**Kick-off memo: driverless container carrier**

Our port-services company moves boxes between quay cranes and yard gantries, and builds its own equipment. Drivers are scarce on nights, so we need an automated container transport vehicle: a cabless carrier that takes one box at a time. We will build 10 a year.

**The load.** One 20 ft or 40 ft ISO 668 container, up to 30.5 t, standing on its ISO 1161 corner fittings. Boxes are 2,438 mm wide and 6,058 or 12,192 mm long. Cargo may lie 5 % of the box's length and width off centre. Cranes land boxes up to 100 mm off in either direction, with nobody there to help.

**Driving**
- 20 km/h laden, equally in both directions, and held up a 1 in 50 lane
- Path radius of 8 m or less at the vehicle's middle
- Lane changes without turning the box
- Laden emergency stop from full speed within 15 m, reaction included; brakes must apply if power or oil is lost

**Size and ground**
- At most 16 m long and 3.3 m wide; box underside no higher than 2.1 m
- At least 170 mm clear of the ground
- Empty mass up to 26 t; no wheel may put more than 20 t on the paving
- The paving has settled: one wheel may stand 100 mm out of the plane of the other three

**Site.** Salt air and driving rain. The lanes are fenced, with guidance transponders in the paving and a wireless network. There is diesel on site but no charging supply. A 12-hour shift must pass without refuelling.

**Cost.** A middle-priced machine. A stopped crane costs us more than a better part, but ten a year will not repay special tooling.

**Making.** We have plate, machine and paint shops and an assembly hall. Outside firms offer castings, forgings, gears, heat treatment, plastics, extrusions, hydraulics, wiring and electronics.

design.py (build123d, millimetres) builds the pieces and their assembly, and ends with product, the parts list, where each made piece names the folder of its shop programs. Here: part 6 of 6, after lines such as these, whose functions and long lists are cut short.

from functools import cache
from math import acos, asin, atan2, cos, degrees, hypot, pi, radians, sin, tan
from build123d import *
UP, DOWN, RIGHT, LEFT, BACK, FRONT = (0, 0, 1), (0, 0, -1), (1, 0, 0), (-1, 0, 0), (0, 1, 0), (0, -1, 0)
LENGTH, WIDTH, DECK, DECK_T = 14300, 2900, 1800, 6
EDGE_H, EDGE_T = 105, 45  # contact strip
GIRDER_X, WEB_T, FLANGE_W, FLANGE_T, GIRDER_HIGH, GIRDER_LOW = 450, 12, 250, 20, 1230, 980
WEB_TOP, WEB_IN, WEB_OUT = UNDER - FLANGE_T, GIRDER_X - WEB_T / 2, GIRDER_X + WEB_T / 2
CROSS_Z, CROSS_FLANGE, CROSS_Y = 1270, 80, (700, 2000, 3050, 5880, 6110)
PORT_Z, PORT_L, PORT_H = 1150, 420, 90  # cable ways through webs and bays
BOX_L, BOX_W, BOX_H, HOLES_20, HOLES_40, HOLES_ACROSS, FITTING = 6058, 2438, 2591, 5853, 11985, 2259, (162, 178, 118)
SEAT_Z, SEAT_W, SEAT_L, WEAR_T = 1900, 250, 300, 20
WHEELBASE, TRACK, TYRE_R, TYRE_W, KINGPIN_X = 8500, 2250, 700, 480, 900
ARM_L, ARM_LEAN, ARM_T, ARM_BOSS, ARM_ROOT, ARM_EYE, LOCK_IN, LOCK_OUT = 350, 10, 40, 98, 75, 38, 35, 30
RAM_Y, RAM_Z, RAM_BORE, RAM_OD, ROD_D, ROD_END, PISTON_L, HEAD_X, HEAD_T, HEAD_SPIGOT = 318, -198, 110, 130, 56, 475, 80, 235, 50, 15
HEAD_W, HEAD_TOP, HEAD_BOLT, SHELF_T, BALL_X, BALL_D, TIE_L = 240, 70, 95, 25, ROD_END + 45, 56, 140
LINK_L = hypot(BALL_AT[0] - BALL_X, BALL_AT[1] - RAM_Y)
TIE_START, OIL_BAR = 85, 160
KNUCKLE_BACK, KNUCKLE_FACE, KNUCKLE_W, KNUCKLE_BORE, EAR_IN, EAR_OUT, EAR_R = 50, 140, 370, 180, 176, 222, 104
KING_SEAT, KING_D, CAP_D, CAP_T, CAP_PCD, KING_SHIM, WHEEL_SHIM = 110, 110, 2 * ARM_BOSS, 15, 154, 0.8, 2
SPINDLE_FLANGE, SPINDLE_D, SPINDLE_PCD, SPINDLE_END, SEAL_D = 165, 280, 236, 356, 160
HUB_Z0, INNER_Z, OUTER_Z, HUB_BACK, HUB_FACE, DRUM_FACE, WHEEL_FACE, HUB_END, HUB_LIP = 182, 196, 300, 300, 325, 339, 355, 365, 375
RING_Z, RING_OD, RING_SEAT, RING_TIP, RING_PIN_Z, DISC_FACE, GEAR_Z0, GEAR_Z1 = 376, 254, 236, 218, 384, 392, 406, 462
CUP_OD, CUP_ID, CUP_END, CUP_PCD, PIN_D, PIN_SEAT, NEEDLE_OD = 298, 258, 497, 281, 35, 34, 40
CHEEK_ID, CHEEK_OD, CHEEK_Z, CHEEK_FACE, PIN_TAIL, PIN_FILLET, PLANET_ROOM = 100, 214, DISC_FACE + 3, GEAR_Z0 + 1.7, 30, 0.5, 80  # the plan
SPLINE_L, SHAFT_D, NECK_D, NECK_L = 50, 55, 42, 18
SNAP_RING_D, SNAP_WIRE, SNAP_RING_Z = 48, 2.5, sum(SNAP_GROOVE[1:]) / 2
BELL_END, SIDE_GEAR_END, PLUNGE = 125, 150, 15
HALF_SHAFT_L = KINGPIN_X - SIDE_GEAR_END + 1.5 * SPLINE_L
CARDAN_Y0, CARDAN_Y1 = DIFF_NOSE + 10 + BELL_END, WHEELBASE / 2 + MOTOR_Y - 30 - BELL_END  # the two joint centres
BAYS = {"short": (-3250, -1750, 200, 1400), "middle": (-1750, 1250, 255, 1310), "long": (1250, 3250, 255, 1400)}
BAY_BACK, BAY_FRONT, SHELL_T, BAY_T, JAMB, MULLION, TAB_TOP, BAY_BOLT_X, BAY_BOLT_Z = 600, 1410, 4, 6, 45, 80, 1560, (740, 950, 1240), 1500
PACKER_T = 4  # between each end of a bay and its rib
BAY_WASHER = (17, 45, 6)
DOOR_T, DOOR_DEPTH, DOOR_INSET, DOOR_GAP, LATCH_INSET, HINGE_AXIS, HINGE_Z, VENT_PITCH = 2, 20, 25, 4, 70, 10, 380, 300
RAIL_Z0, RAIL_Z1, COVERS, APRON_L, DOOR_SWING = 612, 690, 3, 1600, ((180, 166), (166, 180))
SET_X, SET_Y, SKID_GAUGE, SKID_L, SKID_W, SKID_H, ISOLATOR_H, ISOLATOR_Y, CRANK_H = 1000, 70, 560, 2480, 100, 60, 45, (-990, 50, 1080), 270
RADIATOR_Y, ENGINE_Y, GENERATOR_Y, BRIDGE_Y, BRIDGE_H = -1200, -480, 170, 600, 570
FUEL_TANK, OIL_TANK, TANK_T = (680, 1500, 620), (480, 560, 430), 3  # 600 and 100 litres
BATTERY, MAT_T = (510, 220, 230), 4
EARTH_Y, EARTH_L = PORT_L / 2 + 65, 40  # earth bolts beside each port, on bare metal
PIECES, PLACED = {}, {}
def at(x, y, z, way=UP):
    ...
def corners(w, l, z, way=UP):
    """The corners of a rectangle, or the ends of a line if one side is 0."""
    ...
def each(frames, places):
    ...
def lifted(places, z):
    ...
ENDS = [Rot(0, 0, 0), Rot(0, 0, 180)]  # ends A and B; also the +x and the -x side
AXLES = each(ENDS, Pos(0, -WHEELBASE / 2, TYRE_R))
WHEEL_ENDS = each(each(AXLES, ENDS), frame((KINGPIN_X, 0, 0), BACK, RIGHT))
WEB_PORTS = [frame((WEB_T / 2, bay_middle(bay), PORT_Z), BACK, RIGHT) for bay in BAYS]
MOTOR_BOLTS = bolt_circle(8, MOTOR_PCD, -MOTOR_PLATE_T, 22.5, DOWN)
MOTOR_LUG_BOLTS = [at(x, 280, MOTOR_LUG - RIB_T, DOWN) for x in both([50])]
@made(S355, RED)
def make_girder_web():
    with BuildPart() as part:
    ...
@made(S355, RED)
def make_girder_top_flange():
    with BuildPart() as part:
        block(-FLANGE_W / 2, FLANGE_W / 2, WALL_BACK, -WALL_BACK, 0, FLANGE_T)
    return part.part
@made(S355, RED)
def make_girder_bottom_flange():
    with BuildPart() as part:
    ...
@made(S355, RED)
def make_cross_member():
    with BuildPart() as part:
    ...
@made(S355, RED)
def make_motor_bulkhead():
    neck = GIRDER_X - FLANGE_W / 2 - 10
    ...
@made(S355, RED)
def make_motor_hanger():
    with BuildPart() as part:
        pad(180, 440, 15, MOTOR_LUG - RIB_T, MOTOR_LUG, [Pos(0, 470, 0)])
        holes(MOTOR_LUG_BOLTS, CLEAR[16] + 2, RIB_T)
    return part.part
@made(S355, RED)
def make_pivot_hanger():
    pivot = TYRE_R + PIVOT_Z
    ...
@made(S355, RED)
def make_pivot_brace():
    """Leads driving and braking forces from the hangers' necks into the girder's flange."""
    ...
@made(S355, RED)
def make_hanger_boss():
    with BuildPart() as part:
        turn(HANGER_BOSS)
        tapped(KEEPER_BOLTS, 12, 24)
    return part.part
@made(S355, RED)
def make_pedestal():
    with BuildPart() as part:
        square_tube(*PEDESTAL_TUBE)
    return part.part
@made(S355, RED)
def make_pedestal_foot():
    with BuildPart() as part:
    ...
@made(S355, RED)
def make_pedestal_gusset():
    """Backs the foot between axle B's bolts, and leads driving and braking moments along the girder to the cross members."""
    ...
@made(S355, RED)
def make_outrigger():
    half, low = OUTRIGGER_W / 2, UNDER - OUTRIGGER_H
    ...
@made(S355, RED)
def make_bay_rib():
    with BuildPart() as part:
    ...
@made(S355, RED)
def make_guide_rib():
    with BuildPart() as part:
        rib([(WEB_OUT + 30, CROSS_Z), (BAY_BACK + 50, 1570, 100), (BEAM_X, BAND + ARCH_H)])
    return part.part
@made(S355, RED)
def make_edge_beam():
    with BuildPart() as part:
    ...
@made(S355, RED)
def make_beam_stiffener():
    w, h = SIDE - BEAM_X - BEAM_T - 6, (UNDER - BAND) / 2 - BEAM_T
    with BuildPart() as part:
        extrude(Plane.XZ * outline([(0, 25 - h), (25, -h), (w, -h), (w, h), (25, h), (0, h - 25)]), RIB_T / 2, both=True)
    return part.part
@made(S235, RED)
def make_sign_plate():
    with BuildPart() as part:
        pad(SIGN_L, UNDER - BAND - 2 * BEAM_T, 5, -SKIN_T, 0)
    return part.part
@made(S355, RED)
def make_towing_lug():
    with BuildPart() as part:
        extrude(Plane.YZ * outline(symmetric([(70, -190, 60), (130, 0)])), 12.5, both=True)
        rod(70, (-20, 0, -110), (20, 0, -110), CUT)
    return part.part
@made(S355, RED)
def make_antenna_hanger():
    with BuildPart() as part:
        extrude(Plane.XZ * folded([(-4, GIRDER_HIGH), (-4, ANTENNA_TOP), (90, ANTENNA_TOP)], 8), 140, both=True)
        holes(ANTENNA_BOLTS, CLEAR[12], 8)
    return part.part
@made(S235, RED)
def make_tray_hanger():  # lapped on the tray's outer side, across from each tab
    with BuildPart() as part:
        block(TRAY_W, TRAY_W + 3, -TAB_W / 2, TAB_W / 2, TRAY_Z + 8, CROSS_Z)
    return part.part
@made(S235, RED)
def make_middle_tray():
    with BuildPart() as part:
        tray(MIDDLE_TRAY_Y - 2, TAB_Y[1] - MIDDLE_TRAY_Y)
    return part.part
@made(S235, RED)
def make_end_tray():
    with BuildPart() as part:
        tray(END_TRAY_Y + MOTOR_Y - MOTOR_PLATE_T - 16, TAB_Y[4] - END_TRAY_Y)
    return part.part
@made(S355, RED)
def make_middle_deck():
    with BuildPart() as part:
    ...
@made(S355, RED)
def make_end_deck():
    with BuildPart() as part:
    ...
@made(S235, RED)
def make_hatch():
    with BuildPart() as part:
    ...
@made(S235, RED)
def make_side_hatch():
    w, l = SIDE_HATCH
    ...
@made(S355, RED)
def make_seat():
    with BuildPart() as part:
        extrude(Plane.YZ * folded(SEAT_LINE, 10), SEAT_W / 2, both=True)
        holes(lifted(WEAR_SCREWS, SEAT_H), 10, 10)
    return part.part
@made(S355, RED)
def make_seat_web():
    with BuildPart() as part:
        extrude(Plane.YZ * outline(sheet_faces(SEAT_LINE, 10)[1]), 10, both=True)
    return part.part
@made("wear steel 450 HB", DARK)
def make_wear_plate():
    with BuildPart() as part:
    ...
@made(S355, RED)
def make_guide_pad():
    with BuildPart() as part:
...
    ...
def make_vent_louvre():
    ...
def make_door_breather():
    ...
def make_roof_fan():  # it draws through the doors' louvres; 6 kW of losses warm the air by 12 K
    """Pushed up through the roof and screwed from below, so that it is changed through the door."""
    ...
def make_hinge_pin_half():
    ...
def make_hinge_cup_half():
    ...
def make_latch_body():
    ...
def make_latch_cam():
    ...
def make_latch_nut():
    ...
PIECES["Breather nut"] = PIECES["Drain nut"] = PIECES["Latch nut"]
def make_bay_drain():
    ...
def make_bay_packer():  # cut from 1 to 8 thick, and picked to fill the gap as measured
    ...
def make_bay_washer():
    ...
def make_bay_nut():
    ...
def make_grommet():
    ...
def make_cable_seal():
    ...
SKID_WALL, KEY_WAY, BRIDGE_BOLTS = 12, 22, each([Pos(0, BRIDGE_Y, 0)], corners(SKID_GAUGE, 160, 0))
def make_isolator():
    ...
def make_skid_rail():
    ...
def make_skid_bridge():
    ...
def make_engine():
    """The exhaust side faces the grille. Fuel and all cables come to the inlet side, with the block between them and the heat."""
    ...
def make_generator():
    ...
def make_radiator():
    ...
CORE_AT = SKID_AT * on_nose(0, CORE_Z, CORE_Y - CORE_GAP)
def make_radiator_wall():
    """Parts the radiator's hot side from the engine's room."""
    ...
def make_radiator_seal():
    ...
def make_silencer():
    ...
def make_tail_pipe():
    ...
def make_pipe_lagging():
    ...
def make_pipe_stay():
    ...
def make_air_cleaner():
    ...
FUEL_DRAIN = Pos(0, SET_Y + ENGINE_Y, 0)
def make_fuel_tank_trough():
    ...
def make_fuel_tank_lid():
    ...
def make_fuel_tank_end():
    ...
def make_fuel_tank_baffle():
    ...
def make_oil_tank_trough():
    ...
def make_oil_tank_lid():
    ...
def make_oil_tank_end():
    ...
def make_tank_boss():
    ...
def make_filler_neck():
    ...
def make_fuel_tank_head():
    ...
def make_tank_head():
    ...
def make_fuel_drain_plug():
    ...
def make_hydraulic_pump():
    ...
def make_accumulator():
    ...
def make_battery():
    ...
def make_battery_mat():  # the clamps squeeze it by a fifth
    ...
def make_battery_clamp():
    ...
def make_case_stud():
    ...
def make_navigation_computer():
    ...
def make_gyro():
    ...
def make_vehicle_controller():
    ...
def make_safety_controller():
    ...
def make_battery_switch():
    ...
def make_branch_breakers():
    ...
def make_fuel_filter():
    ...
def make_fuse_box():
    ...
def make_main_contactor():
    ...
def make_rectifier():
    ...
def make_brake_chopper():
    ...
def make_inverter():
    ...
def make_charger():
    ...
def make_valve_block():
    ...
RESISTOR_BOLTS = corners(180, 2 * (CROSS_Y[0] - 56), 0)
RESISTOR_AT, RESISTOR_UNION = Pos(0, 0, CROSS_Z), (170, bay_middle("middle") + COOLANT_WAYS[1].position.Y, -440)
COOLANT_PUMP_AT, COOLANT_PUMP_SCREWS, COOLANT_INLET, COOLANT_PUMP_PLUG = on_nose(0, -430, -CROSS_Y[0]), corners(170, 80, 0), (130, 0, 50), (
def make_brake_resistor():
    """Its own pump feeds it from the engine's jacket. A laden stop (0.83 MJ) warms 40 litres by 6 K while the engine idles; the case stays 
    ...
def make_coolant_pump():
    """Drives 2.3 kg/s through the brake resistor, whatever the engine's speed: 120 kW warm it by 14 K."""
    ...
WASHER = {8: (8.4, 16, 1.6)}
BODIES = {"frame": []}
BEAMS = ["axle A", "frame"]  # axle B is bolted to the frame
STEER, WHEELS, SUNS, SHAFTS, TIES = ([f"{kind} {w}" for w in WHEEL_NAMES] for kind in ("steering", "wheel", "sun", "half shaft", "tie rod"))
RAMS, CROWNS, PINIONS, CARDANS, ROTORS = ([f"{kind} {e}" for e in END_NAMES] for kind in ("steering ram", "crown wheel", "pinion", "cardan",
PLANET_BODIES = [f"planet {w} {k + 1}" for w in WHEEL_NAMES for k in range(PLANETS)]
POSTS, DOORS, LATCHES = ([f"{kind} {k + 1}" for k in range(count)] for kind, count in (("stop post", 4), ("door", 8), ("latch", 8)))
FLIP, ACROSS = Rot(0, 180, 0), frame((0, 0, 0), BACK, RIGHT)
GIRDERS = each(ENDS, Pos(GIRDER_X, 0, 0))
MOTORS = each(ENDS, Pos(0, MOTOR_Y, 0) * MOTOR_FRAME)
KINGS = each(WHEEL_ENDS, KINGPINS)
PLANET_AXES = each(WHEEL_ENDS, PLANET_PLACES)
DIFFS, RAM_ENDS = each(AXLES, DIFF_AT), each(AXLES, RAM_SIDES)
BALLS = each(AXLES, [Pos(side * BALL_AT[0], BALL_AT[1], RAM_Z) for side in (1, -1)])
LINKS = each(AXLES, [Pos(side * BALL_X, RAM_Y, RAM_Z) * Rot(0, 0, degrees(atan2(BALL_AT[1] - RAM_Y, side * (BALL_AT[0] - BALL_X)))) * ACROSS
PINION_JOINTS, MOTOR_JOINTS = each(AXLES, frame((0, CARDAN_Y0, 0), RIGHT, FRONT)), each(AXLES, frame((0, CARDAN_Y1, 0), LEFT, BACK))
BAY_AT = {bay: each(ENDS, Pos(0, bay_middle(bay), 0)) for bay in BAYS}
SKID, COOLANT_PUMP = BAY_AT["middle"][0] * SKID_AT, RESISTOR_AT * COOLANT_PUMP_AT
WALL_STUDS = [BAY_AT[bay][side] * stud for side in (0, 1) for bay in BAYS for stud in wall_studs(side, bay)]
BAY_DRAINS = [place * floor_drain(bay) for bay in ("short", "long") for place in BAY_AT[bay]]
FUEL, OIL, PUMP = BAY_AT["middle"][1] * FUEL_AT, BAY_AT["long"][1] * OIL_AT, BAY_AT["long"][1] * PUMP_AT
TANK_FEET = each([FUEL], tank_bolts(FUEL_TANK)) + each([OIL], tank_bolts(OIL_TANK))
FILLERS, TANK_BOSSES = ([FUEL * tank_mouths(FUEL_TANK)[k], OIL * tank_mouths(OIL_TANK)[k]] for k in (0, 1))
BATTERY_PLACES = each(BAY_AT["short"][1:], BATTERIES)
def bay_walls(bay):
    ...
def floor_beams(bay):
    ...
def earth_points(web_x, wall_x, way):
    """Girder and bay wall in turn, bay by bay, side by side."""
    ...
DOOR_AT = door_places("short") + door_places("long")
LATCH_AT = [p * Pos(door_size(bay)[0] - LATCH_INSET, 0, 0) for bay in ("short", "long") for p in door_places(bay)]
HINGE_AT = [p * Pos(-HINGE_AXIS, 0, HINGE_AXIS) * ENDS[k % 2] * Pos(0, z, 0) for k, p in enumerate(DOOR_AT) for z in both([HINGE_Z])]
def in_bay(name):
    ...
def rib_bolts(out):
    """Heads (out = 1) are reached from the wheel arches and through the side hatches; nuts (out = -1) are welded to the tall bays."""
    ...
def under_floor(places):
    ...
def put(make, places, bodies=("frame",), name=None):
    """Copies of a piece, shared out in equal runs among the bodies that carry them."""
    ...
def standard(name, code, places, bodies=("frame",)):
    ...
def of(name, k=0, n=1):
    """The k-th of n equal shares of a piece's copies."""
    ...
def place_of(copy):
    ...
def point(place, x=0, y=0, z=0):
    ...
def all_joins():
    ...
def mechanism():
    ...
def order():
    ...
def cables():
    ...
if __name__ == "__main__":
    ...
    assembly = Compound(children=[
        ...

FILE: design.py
        *standard("Kingpin bolt", "ISO4017 M20x45", lifted(each(KINGS[::2], CAP_BOLTS), CAP_T), STEER),  # Kingpin bolt

        *standard("Arm bolt", "ISO4017 M20x85", lifted(each(KINGS[1::2], CAP_BOLTS), CAP_T + ARM_T), STEER),  # Arm bolt
        *put(make_arm_dowel, lifted(each(KINGS[1::2], CAP_DOWELS), 2 - DOWEL_DEPTH), STEER),  # Arm dowel
        *put(make_spindle, WHEEL_ENDS, STEER),  # Spindle
        *standard("Spindle bolt", "ISO4017 M20x55", lifted(each(WHEEL_ENDS, SPINDLE_BOLTS), SPINDLE_FLANGE - KNUCKLE_FACE), STEER),  # Spindle bolt
        *put(make_stub_shaft_seal, lifted(WHEEL_ENDS, STUB_SEAL_Z), STEER),  # Stub shaft seal
        *put(make_stub_bush, each(WHEEL_ENDS, Pos(0, 0, STUB_BUSH_Z) * Rot(0, 0, -45)), STEER),  # Stub bush
        *put(make_service_brake, WHEEL_ENDS, STEER),  # Service brake
        *standard("Brake bolt", "ISO4017 M16x35", lifted(each(WHEEL_ENDS, BRAKE_BOLTS), 12), STEER),  # Brake bolt
        *put(make_inner_bearing_cone, lifted(WHEEL_ENDS, INNER_Z), STEER),  # Inner bearing cone
        *put(make_inner_bearing_cup, lifted(WHEEL_ENDS, INNER_Z), WHEELS),  # Inner bearing cup
        *put(make_outer_bearing_cone, each(WHEEL_ENDS, Pos(0, 0, OUTER_END) * FLIP), STEER),  # Outer bearing cone
        *put(make_outer_bearing_cup, each(WHEEL_ENDS, Pos(0, 0, OUTER_END) * FLIP), WHEELS),  # Outer bearing cup
        *put(make_hub, WHEEL_ENDS, WHEELS),  # Hub
        *put(make_hub_seal, lifted(WHEEL_ENDS, HUB_Z0 + 1), WHEELS),  # Hub seal
        *put(make_ring_carrier, WHEEL_ENDS, STEER),  # Ring carrier
        *put(make_wheel_shim, lifted(WHEEL_ENDS, OUTER_END), STEER),  # Wheel shim
        *put(make_ring_carrier_dowel, lifted(each(WHEEL_ENDS, DISC_DOWELS), 2 - DISC_DOWEL_DEPTH), STEER),  # Ring carrier dowel
        *put(make_ring_gear, WHEEL_ENDS, STEER),  # Ring gear
        *put(make_spring_pin, lifted(each(WHEEL_ENDS, RING_PINS), -SPRING_PIN[1] - 0.5), STEER),  # Spring pin
        *put(make_spring_pin, lifted(each(WHEEL_ENDS, CUP_PINS), -SPRING_PIN[1] / 2), WHEELS),  # Spring pin
        *standard("Ring carrier screw", "ISO4762 M16x45", lifted(each(WHEEL_ENDS, DISC_BOLTS), DISC_SEAT - SPINDLE_END), STEER),  # Ring carrier screw
        *put(make_stub_shaft, lifted(WHEEL_ENDS, STUB_Z), SUNS),  # Stub shaft
        *put(make_sun_gear, WHEEL_ENDS, SUNS),  # Sun gear
        *put(make_sun_thrust_bush, each(WHEEL_ENDS, Pos(0, 0, DISC_FACE) * FLIP), STEER),  # Sun thrust bush
        *put(make_sun_circlip, lifted(WHEEL_ENDS, GEAR_Z1 + 0.05), SUNS),  # Sun circlip
        *put(make_planet_gear, PLANET_AXES, PLANET_BODIES),  # Planet gear
        *put(make_planet_bearing, PLANET_AXES, PLANET_BODIES),  # Planet bearing
        *put(make_planet_pin, PLANET_AXES, WHEELS),  # Planet pin
        *put(make_planet_carrier, WHEEL_ENDS, WHEELS),  # Planet carrier
        *put(make_planet_cage, WHEEL_ENDS, WHEELS),  # Planet cage
        *standard("Cage screw", "ISO4762 M16x80", lifted(each(WHEEL_ENDS, CHEEK_SCREWS), -CHEEK_SINK), WHEELS),  # Cage screw
        *put(make_carrier_o_ring, lifted(WHEEL_ENDS, HUB_END + 2), WHEELS),  # Carrier o ring
        *standard("Carrier screw", "ISO4762 M10x150", lifted(each(WHEEL_ENDS, CUP_BOLTS), CUP_END - HUB_END), WHEELS),  # Carrier screw
        *put(make_oil_plug, each(WHEEL_ENDS, HUB_PLUGS), WHEELS),  # Oil plug
        *put(make_oil_plug, each(each(DIFFS, FLIP), OIL_PLUGS), BEAMS),  # Oil plug
        *put(make_axle_breather, each(DIFFS, FLIP * BREATHER_AT), BEAMS),  # Axle breather
        *put(make_brake_drum, WHEEL_ENDS, WHEELS),  # Brake drum
        *put(make_wheel_stud, each(WHEEL_ENDS, STUD_PLACES), WHEELS),  # Wheel stud
        *put(make_wheel_nut, lifted(each(WHEEL_ENDS, STUD_PLACES), WHEEL_FACE - HUB_FACE), WHEELS),  # Wheel nut
        *put(make_rim, WHEEL_ENDS, WHEELS),  # Rim
        *put(make_tyre, WHEEL_ENDS, WHEELS),  # Tyre
        *put(make_half_shaft, lifted(WHEEL_ENDS, SPLINE_L / 2 - HALF_SHAFT_L), SHAFTS),  # Half shaft
        *put(make_half_shaft_seal, each(WHEEL_ENDS, Pos(0, 0, SHAFT_BEARING_Z - 2) * FLIP), BEAMS),  # Half shaft seal
        *put(make_shaft_bearing_inner_ring, lifted(WHEEL_ENDS, SHAFT_BEARING_Z), SHAFTS),  # Shaft bearing inner ring
        *put(make_shaft_bearing_outer_ring, lifted(WHEEL_ENDS, SHAFT_BEARING_Z), BEAMS),  # Shaft bearing outer ring
        *put(make_joint_bell, WHEEL_ENDS + PINION_JOINTS, SUNS + PINIONS),  # Joint bell
        *put(make_joint_star, WHEEL_ENDS + PINION_JOINTS, SHAFTS + CARDANS),  # Joint star
        *put(make_plunge_bell, MOTOR_JOINTS, ROTORS),  # Plunge bell
        *put(make_plunge_star, MOTOR_JOINTS, CARDANS),  # Plunge star
        *put(make_joint_snap_ring, lifted(WHEEL_ENDS + PINION_JOINTS + MOTOR_JOINTS, BELL_END - SPLINE_L + SNAP_RING_Z), SUNS + PINIONS + ROTORS),  # Joint snap ring
        *put(make_joint_snap_ring, lifted(WHEEL_ENDS + PINION_JOINTS + MOTOR_JOINTS, SPLINE_L / 2 - SNAP_RING_Z), SHAFTS + CARDANS + CARDANS),  # Joint snap ring
        *put(make_joint_snap_ring, lifted(WHEEL_ENDS, SIDE_GEAR_END - KINGPIN_X - SPLINE_L + SNAP_RING_Z), SHAFTS),  # Joint snap ring
        *put(make_differential_carrier, DIFFS, BEAMS),  # Differential carrier
        *standard("Differential bolt", "ISO4017 M16x40", lifted(each(DIFFS, DIFF_BOLTS), 20), BEAMS),  # Differential bolt
        *put(make_crown_wheel, each(AXLES, ACROSS), CROWNS),  # Crown wheel
        *put(make_side_gear, lifted(WHEEL_ENDS, -KINGPIN_X), SHAFTS),  # Side gear
        *put(make_bevel_pinion, DIFFS, PINIONS),  # Bevel pinion
        *put(make_cardan_shaft, lifted(DIFFS, CARDAN_Y0 - SPLINE_L / 2), CARDANS),  # Cardan shaft
        *put(make_motor_stator, MOTORS),  # Motor stator
        *put(make_motor_rotor, MOTORS, ROTORS),  # Motor rotor
        *standard("Motor bolt", "ISO4017 M16x40", each(MOTORS, MOTOR_BOLTS + MOTOR_LUG_BOLTS)),  # Motor bolt
        *put(make_parking_brake, MOTORS),  # Parking brake
        *standard("Parking brake bolt", "ISO4017 M12x30", lifted(each(MOTORS, PARK_BOLTS), 12)),  # Parking brake bolt
        *put(make_motor_encoder, lifted(MOTORS, MOTOR_L + PARK_L)),  # Motor encoder
        *standard("Motor encoder screw", "ISO7380 M6x12", lifted(each(MOTORS, MOTOR_ENCODER_SCREWS), MOTOR_L + PARK_L + 4)),  # Motor encoder screw
        *put(make_motor_fan, MOTORS),  # Motor fan
        *standard("Cowl screw", "ISO4017 M8x16", lifted(each(MOTORS, COWL_SCREWS), 4)),  # Cowl screw
        *put(make_cylinder_barrel, RAM_ENDS[::2], BEAMS),  # Cylinder barrel
        *put(make_cylinder_head, RAM_ENDS, BEAMS),  # Cylinder head
        *put(make_barrel_o_ring, lifted(RAM_ENDS, HEAD_X + BARREL_GROOVE[2] / 2), BEAMS),  # Barrel o ring
        *put(make_rod_seal, each(RAM_ENDS, Pos(0, 0, ROD_SEAL_GROOVE[2]) * FLIP), BEAMS),  # Rod seal
        *put(make_rod_guide_ring, lifted(RAM_ENDS, ROD_GUIDE_GROOVE[1]), BEAMS),  # Rod guide ring
        *put(make_rod_wiper, lifted(RAM_ENDS, HEAD_OUT - WIPER[2]), BEAMS),  # Rod wiper
        *put(make_hose_union, each(RAM_ENDS, RAM_PORT), BEAMS),  # Hose union
        *standard("Stay rod", "ROD M16x610", lifted(each(RAM_ENDS[::2], STAY_RODS), 20), BEAMS),  # Stay rod
        *standard("Stay rod nut", "ISO4032 M16", each(RAM_ENDS, STAY_RODS), BEAMS),  # Stay rod nut
        *standard("Cylinder bolt", "ISO4017 M24x60", each(AXLES, SHELF_BOLTS), BEAMS),  # Cylinder bolt
        *put(make_piston_rod, RAM_ENDS[::2], RAMS),  # Piston rod
        *put(make_piston_seal, RAM_ENDS[::2], RAMS),  # Piston seal
        *put(make_piston_guide_ring, each(RAM_ENDS[::2], [Pos(0, 0, z) for _, z, _ in PISTON_GUIDE_GROOVES]), RAMS),  # Piston guide ring
        *put(make_axial_joint_socket, lifted(RAM_ENDS, BALL_X), RAMS),  # Axial joint socket
        *put(make_axial_joint_ball, LINKS, TIES),  # Axial joint ball
        *put(make_tie_rod, lifted(LINKS, TIE_START), TIES),  # Tie rod
        *put(make_tie_rod_nut, each(LINKS, [Pos(0, 0, TIE_START - 18), Pos(0, 0, TIE_START + TIE_L)]), TIES),  # Tie rod nut
        *put(make_tie_rod_nut, each(BALLS, at(0, 0, STUD_SEAT - ARM_T, DOWN)), STEER),  # Tie rod nut
        *put(make_rod_end_socket, lifted(LINKS, LINK_L), TIES),  # Rod end socket
        *put(make_rod_end_ball, BALLS, STEER),  # Rod end ball
        *put(make_short_bay_shell, BAY_AT["short"][:1]),  # Short bay shell
        *put(make_battery_bay_shell, BAY_AT["short"][1:]),  # Battery bay shell
        *put(make_middle_bay_shell, BAY_AT["middle"][:1]),  # Middle bay shell
        *put(make_fuel_bay_shell, BAY_AT["middle"][1:]),  # Fuel bay shell
        *put(make_long_bay_shell, BAY_AT["long"][:1]),  # Long bay shell
        *put(make_oil_bay_shell, BAY_AT["long"][1:]),  # Oil bay shell
        *put(make_short_bay_wall, bay_walls("short")),  # Short bay wall
        *put(make_middle_bay_wall, bay_walls("middle")),  # Middle bay wall
        *put(make_long_bay_wall, bay_walls("long")),  # Long bay wall
        *put(make_middle_floor_beam, floor_beams("middle")),  # Middle floor beam
        *put(make_long_floor_beam, floor_beams("long")),  # Long floor beam
        *put(make_short_bay_front, BAY_AT["short"]),  # Short bay front
        *put(make_middle_bay_front, BAY_AT["middle"]),  # Middle bay front
        *put(make_long_bay_front, BAY_AT["long"]),  # Long bay front
        *put(make_bay_packer, [p for bay in BAYS for p in each(BAY_AT[bay], corners(0, 2 * bay_size(bay)[0] + PACKER_T, 0))]),  # Bay packer
        *put(make_bay_washer, rib_bolts(1)),  # Bay washer
        *standard("Bay bolt", "ISO4017 M16x55", lifted(rib_bolts(1), BAY_WASHER[2])),  # Bay bolt
        *put(make_bay_nut, rib_bolts(-1)),  # Bay nut
        *put(make_bay_apron, each(BAY_AT["middle"], Pos(0, APRON_L / 2 + BAY_T - MIDDLE_HALF, 0))),  # Bay apron
        *put(make_cover_rail, BAY_AT["middle"]),  # Cover rail
        *put(make_rail_strap, each(BAY_AT["middle"], RAIL_AT)),  # Rail strap
        *put(make_lower_cover, each(BAY_AT["middle"][:1], LOWER_COVERS[:-1]) + each(BAY_AT["middle"][1:], LOWER_COVERS)),  # Lower cover
        *put(make_exhaust_cover, each(BAY_AT["middle"][:1], LOWER_COVERS[-1])),  # Exhaust cover
        *put(make_grille, each(BAY_AT["middle"][:1], GRILLE_AT)),  # Grille
        *put(make_fuel_grille, each(BAY_AT["middle"][1:], GRILLE_AT)),  # Fuel grille
        *standard("Cover screw", "ISO7380 M6x12", each(BAY_AT["middle"], lifted(FRONT_SCREWS, 3) + lifted(each([RAIL_AT], RAIL_SCREWS), BAY_T))),  # Cover screw
        *put(make_breather_door, DOOR_AT[:1], DOORS[:1]),  # Breather door
        *put(make_plain_door, DOOR_AT[1:2], DOORS[1:2]),  # Plain door
        *put(make_battery_door, DOOR_AT[2:4], DOORS[2:4]),  # Battery door
        *put(make_vented_door, DOOR_AT[4:], DOORS[4:]),  # Vented door
        *put(make_short_door_gasket, DOOR_AT[:4], DOORS[:4]),  # Short door gasket
        *put(make_long_door_gasket, DOOR_AT[4:], DOORS[4:]),  # Long door gasket
        *put(make_vent_louvre, lifted(each(DOOR_AT[4:], DOOR_VENTS), DOOR_INSIDE), DOORS[4:]),  # Vent louvre
        *put(make_vent_louvre, lifted(each(DOOR_AT[2:4], BATTERY_VENTS), DOOR_INSIDE), DOORS[2:4]),  # Vent louvre
        *put(make_door_breather, each(DOOR_AT[:1], DOOR_BREATHER), DOORS[:1]),  # Door breather
        *put(make_latch_nut, each(DOOR_AT[:1], DOOR_BREATHER * at(0, 0, -DOOR_T, DOWN)), DOORS[:1], "Breather nut"),  # Breather nut
        *put(make_bay_drain, each(BAY_DRAINS, at(0, 0, -SHELL_T, DOWN))),  # Bay drain
        *put(make_latch_nut, BAY_DRAINS, name="Drain nut"),  # Drain nut
        *put(make_hinge_pin_half, HINGE_AT),  # Hinge pin half
        *put(make_hinge_cup_half, [p * FLIP if k // 2 % 2 else p for k, p in enumerate(HINGE_AT)], DOORS),  # Hinge cup half
        *put(make_latch_body, LATCH_AT, DOORS),  # Latch body
        *put(make_latch_cam, LATCH_AT, LATCHES),  # Latch cam
        *put(make_latch_nut, lifted(LATCH_AT, DOOR_DEPTH), DOORS),  # Latch nut
        *put(make_grommet, each(each(GIRDERS, WEB_PORTS), Pos(0, 0, -WEB_T) * FLIP)),  # Grommet
        *put(make_cable_seal, [p * on_wall(0, PORT_Z) for bay in BAYS for p in BAY_AT[bay]]),  # Cable seal
        *put(make_bulkhead_grommet, each(BAY_AT["middle"][:1], COOLANT_WAYS), name="Hose grommet"),  # Hose grommet
        *put(make_roof_fan, each(BAY_AT["long"], FAN_AT)),  # Roof fan
        *standard("Fan screw", "ISO7380 M6x12", lifted(each(each(BAY_AT["long"], FAN_AT), FAN_SCREWS), 4)),  # Fan screw
        *standard("Earth bolt", f"ISO4017 M12x{EARTH_L}", earth_points(WEB_OUT, BAY_BACK, 1)),  # Earth bolt
        *standard("Earth nut", "ISO4032 M12", earth_points(WEB_IN, BAY_BACK + SHELL_T, -1)),  # Earth nut
        *put(make_isolator, each(BAY_AT["middle"][:1], ISOLATORS)),  # Isolator
        *standard("Isolator screw", "ISO4017 M12x20", under_floor(each(BAY_AT["middle"][:1], ISOLATORS))),  # Isolator screw
        *standard("Skid bolt", "ISO4762 M12x25", lifted(each(BAY_AT["middle"][:1], ISOLATORS), ISOLATOR_H + SKID_WALL)),  # Skid bolt
        *put(make_skid_rail, each([SKID], corners(SKID_GAUGE, 0, 0))),  # Skid rail
        *put(make_skid_bridge, each([SKID * Pos(0, BRIDGE_Y, 0)], ENDS)),  # Skid bridge
        *standard("Bridge bolt", "ISO4017 M12x20", lifted(each([SKID], BRIDGE_BOLTS), 6)),  # Bridge bolt
        *put(make_engine, [SKID * Pos(0, ENGINE_Y, 0)]),  # Engine
        *put(make_generator, [SKID * Pos(0, GENERATOR_Y, 0)]),  # Generator
        *put(make_radiator, [SKID * Pos(0, RADIATOR_Y, 0)]),  # Radiator
        *standard("Generator set bolt", "ISO4017 M12x35", lifted(each([SKID], SET_FEET), 20)),  # Generator set bolt
        *put(make_silencer, [SKID * CANS[0]]),  # Silencer
        *put(make_tail_pipe, [SKID * PIPE_FROM]),  # Tail pipe
        *put(make_pipe_lagging, [SKID * PIPE_FROM]),  # Pipe lagging
        *put(make_pipe_stay, [SKID * STAY_BOLT]),  # Pipe stay
        *standard("Pipe stay bolt", "ISO4017 M12x20", lifted([SKID * STAY_BOLT], 6)),  # Pipe stay bolt
        *put(make_radiator_wall, BAY_AT["middle"][:1]),  # Radiator wall
        *put(make_radiator_seal, each(BAY_AT["middle"][:1], CORE_AT)),  # Radiator seal
        *put(make_air_cleaner, [SKID * CANS[1]]),  # Air cleaner
        *standard("Canister screw", "ISO4017 M8x16", lifted(each(each([SKID], CANS), CAN_BOLTS), 6)),  # Canister screw
        *put(make_fuel_tank_trough, [FUEL]),  # Fuel tank trough
        *put(make_fuel_tank_lid, [FUEL]),  # Fuel tank lid
        *put(make_fuel_tank_end, each([FUEL], ENDS)),  # Fuel tank end
        *put(make_fuel_tank_baffle, each([FUEL], corners(0, FUEL_TANK[1] / 3, 0))),  # Fuel tank baffle
        *put(make_oil_tank_trough, [OIL]),  # Oil tank trough
        *put(make_oil_tank_lid, [OIL]),  # Oil tank lid
        *put(make_oil_tank_end, each([OIL], ENDS)),  # Oil tank end
        *put(make_tank_boss, TANK_BOSSES + [FUEL * FUEL_DRAIN]),  # Tank boss
        *put(make_filler_neck, FILLERS),  # Filler neck
        *put(make_fuel_tank_head, lifted(TANK_BOSSES[:1], 20)),  # Fuel tank head
        *put(make_tank_head, lifted(TANK_BOSSES[1:], 20)),  # Tank head
        *put(make_fuel_drain_plug, [FUEL * FUEL_DRAIN * FLIP]),  # Fuel drain plug
        *standard("Tank bolt", "ISO4017 M12x30", under_floor(TANK_FEET)),  # Tank bolt
        *standard("Tank nut", "ISO4032 M12", lifted(TANK_FEET, 4)),  # Tank nut
        *put(make_hydraulic_pump, [PUMP]),  # Hydraulic pump
        *standard("Pump bolt", "ISO4017 M12x20", lifted(each([PUMP], PUMP_BOLTS), SHELL_T)),  # Pump bolt
        *put(make_accumulator, each(BAY_AT["long"][1:], ACCUMULATORS)),  # Accumulator
        *put(make_valve_block, in_bay("Valve block")),  # Valve block
        *put(make_battery_mat, BATTERY_PLACES),  # Battery mat
        *put(make_battery, lifted(BATTERY_PLACES, MAT_T)),  # Battery
        *put(make_lead_grommet, each(BATTERY_PLACES, GAS_WAY), name="Vent grommet"),  # Vent grommet
        *put(make_battery_clamp, each(BATTERY_PLACES, ENDS)),  # Battery clamp
        *standard("Clamp bolt", "ISO4017 M12x30", under_floor(each(BATTERY_PLACES, CLAMP_BOLTS))),  # Clamp bolt
        *standard("Clamp nut", "ISO4032 M12", lifted(each(BATTERY_PLACES, CLAMP_BOLTS), 6)),  # Clamp nut
        *put(make_charger, in_bay("Charger")),  # Charger
        *put(make_navigation_computer, in_bay("Navigation computer")),  # Navigation computer
        *put(make_gyro, in_bay("Gyro")),  # Gyro
        *put(make_vehicle_controller, in_bay("Vehicle controller")),  # Vehicle controller
        *put(make_safety_controller, in_bay("Safety controller")),  # Safety controller
        *put(make_fuse_box, in_bay("Fuse box")),  # Fuse box
        *put(make_main_contactor, in_bay("Main contactor")),  # Main contactor
        *put(make_rectifier, in_bay("Rectifier")),  # Rectifier
        *put(make_brake_chopper, in_bay("Brake chopper")),  # Brake chopper
        *put(make_inverter, in_bay("Inverter")),  # Inverter
        *put(make_branch_breakers, in_bay("Branch breakers")),  # Branch breakers
        *put(make_battery_switch, in_bay("Battery switch")),  # Battery switch
        *put(make_fuel_filter, in_bay("Fuel filter")),  # Fuel filter
        *put(make_case_stud, WALL_STUDS),  # Case stud
        *standard("Case washer", "ISO7089 M8", lifted(WALL_STUDS, 4)),  # Case washer
        *standard("Case nut", "ISO4032 M8", lifted(WALL_STUDS, 4 + WASHER[8][2])),  # Case nut
        *put(make_brake_resistor, [RESISTOR_AT]),  # Brake resistor
        *put(make_coolant_pump, [COOLANT_PUMP]),  # Coolant pump
        *standard("Coolant pump screw", "ISO4017 M8x16", lifted(each([COOLANT_PUMP], COOLANT_PUMP_SCREWS), 6)),  # Coolant pump screw
        *standard("Resistor bolt", "ISO4017 M12x30", lifted(RESISTOR_BOLTS, CROSS_Z + 8)),  # Resistor bolt
        *put(make_container, [Pos(0, 0, SEAT_Z)]),  # Container
        *put(make_container_lock_rod, [Pos(x, 28 - BOX_L / 2, SEAT_Z) * ENDS[x < 0] for x in LOCK_ROD_X]),  # Container lock rod
    ])

    product = {
        "name": "Automated container transport vehicle (port AGV), diesel-electric",
        "yearly": 10,

        "pieces": PIECES,
        "bodies": BODIES,
        "joins": all_joins(),
        **mechanism(),
        "rolls": {"along": FRONT, "wheels": [[wheel, tyre] for wheel, tyre in zip(WHEELS, of("Tyre"))]},
        "tools": [{"on": "Middle deck-1", "at": [0, 0, DECK], "payload_kg": 30500}],  # the load stands on four seats round this point
        "carries": [{"on": [plate for plate in of("Wear plate") if abs(place_of(plate).position.Y) < BOX_L / 2], "newtons": 300000}],
        # 400 V AC, 290 A on 95 mm2: generator > main contactor > rectifier; > branch breakers > hydraulic pump with its bay's fan (22 A, trips at 25), charger (4 A), the power bay's fan, both motor fans (1 A each).
        # 600 V DC, 300 A: rectifier > inverters A and B > traction motors (150 A each; 280 A peak in the windings, at low speed); brake chopper > brake resistor (200 A).
        #   The vehicle controller holds both inverters together to the 140 kW (235 A) that the engine has to spare: rated torque up to 14 km/h, constant power above.
        # 24 V DC, 450 A cranking on 95 mm2 (0.9 V lost): two batteries in series > battery switch > starter.
        # 24 V DC, 80 A: charger and the battery switch's fused branch > fuse box > navigation computer, vehicle controller, safety controller; coolant pump (17 A), whose relay closes while the charger runs.
        # Each motor's encoder reaches its inverter. Vehicle controller: CAN to inverters, engine and node boards; valve block; differential pickups; fuel and oil levels.
        # Node board at each end (24 V 3 A, 5 V, 3.3 V): right steering encoder; each on a fuse of its own, right lamps, left lamps, beacon, seat sensor.
        # Navigation computer: gyro; through the hub at each end, guidance antenna, camera, radio and position receiver.
        # Safety controller: through the module at each end, stop buttons, contact strip, scanner, remote stop and the left steering encoder.
        #   It opens the contactor and both inverters' safe torque off, and cuts the valve block's stop valve (1 A), so that the accumulators apply the four drum brakes: 10.4 m laden.
        #   The parking brakes (5 A each) drop once it stands, or at once if oil pressure or the 24 V is lost.
        # Earth: each 400 and 600 V cable has its own earth core; straps join generator, main contactor and all six bays to bolts in the girders.
        # Oil, 160 bar: tank > pump > valve block and accumulators > both sides of each steering cylinder, and the four service brakes.
        # Fuel: tank > filter > injection pump > tank. Coolant: engine > coolant pump > brake resistor > engine > radiator.
        "cables": cables(),
        "order": order(),
        "show": [{"move": {"roll": 4400}, "seconds": 3}, {"move": {RAMS[0]: -170, RAMS[1]: 170}, "seconds": 1}, {"move": {RAMS[0]: 170, RAMS[1]: 170}, "seconds": 1.4},
                 {"move": {RAMS[0]: 0, RAMS[1]: 0}, "seconds": 0.9}],
        "tolerances": {"Yoke": {"features": [{"at": point(pin, z=KING_SEAT + 20), "size": "JS7", "position": 0.05} for pin in KINGPINS]},
                       **{piece: {"features": [{"at": point(pin, z=z + 6), "size": "H7", "position": 0.02} for pin in PLANET_PLACES]} for piece, z in (("Planet carrier", GEAR_Z1), ("Planet cage", CHEEK_Z))},
                       "together": [["Ring carrier", "Spindle"], ["Knuckle", "Steering arm"], ["Kingpin", "Steering arm"], ["Knuckle", "Kingpin"]]},
        "spec": {"size": [LENGTH + 2 * EDGE_T, WIDTH + 60, None], "grams": 23500000,
                 "volts": 400, "watts": 170000, "loads": [{"in": barrel, "bar": OIL_BAR} for barrel in of("Cylinder barrel")],
                 "flows": [{"of": "oil", "bar": OIL_BAR, "in": point(end * RAM_PORT, z=30), "out": point(end, 0, OIL_WAY[1], HEAD_IN - 30), "bore": 8} for end in RAM_ENDS]},
    }
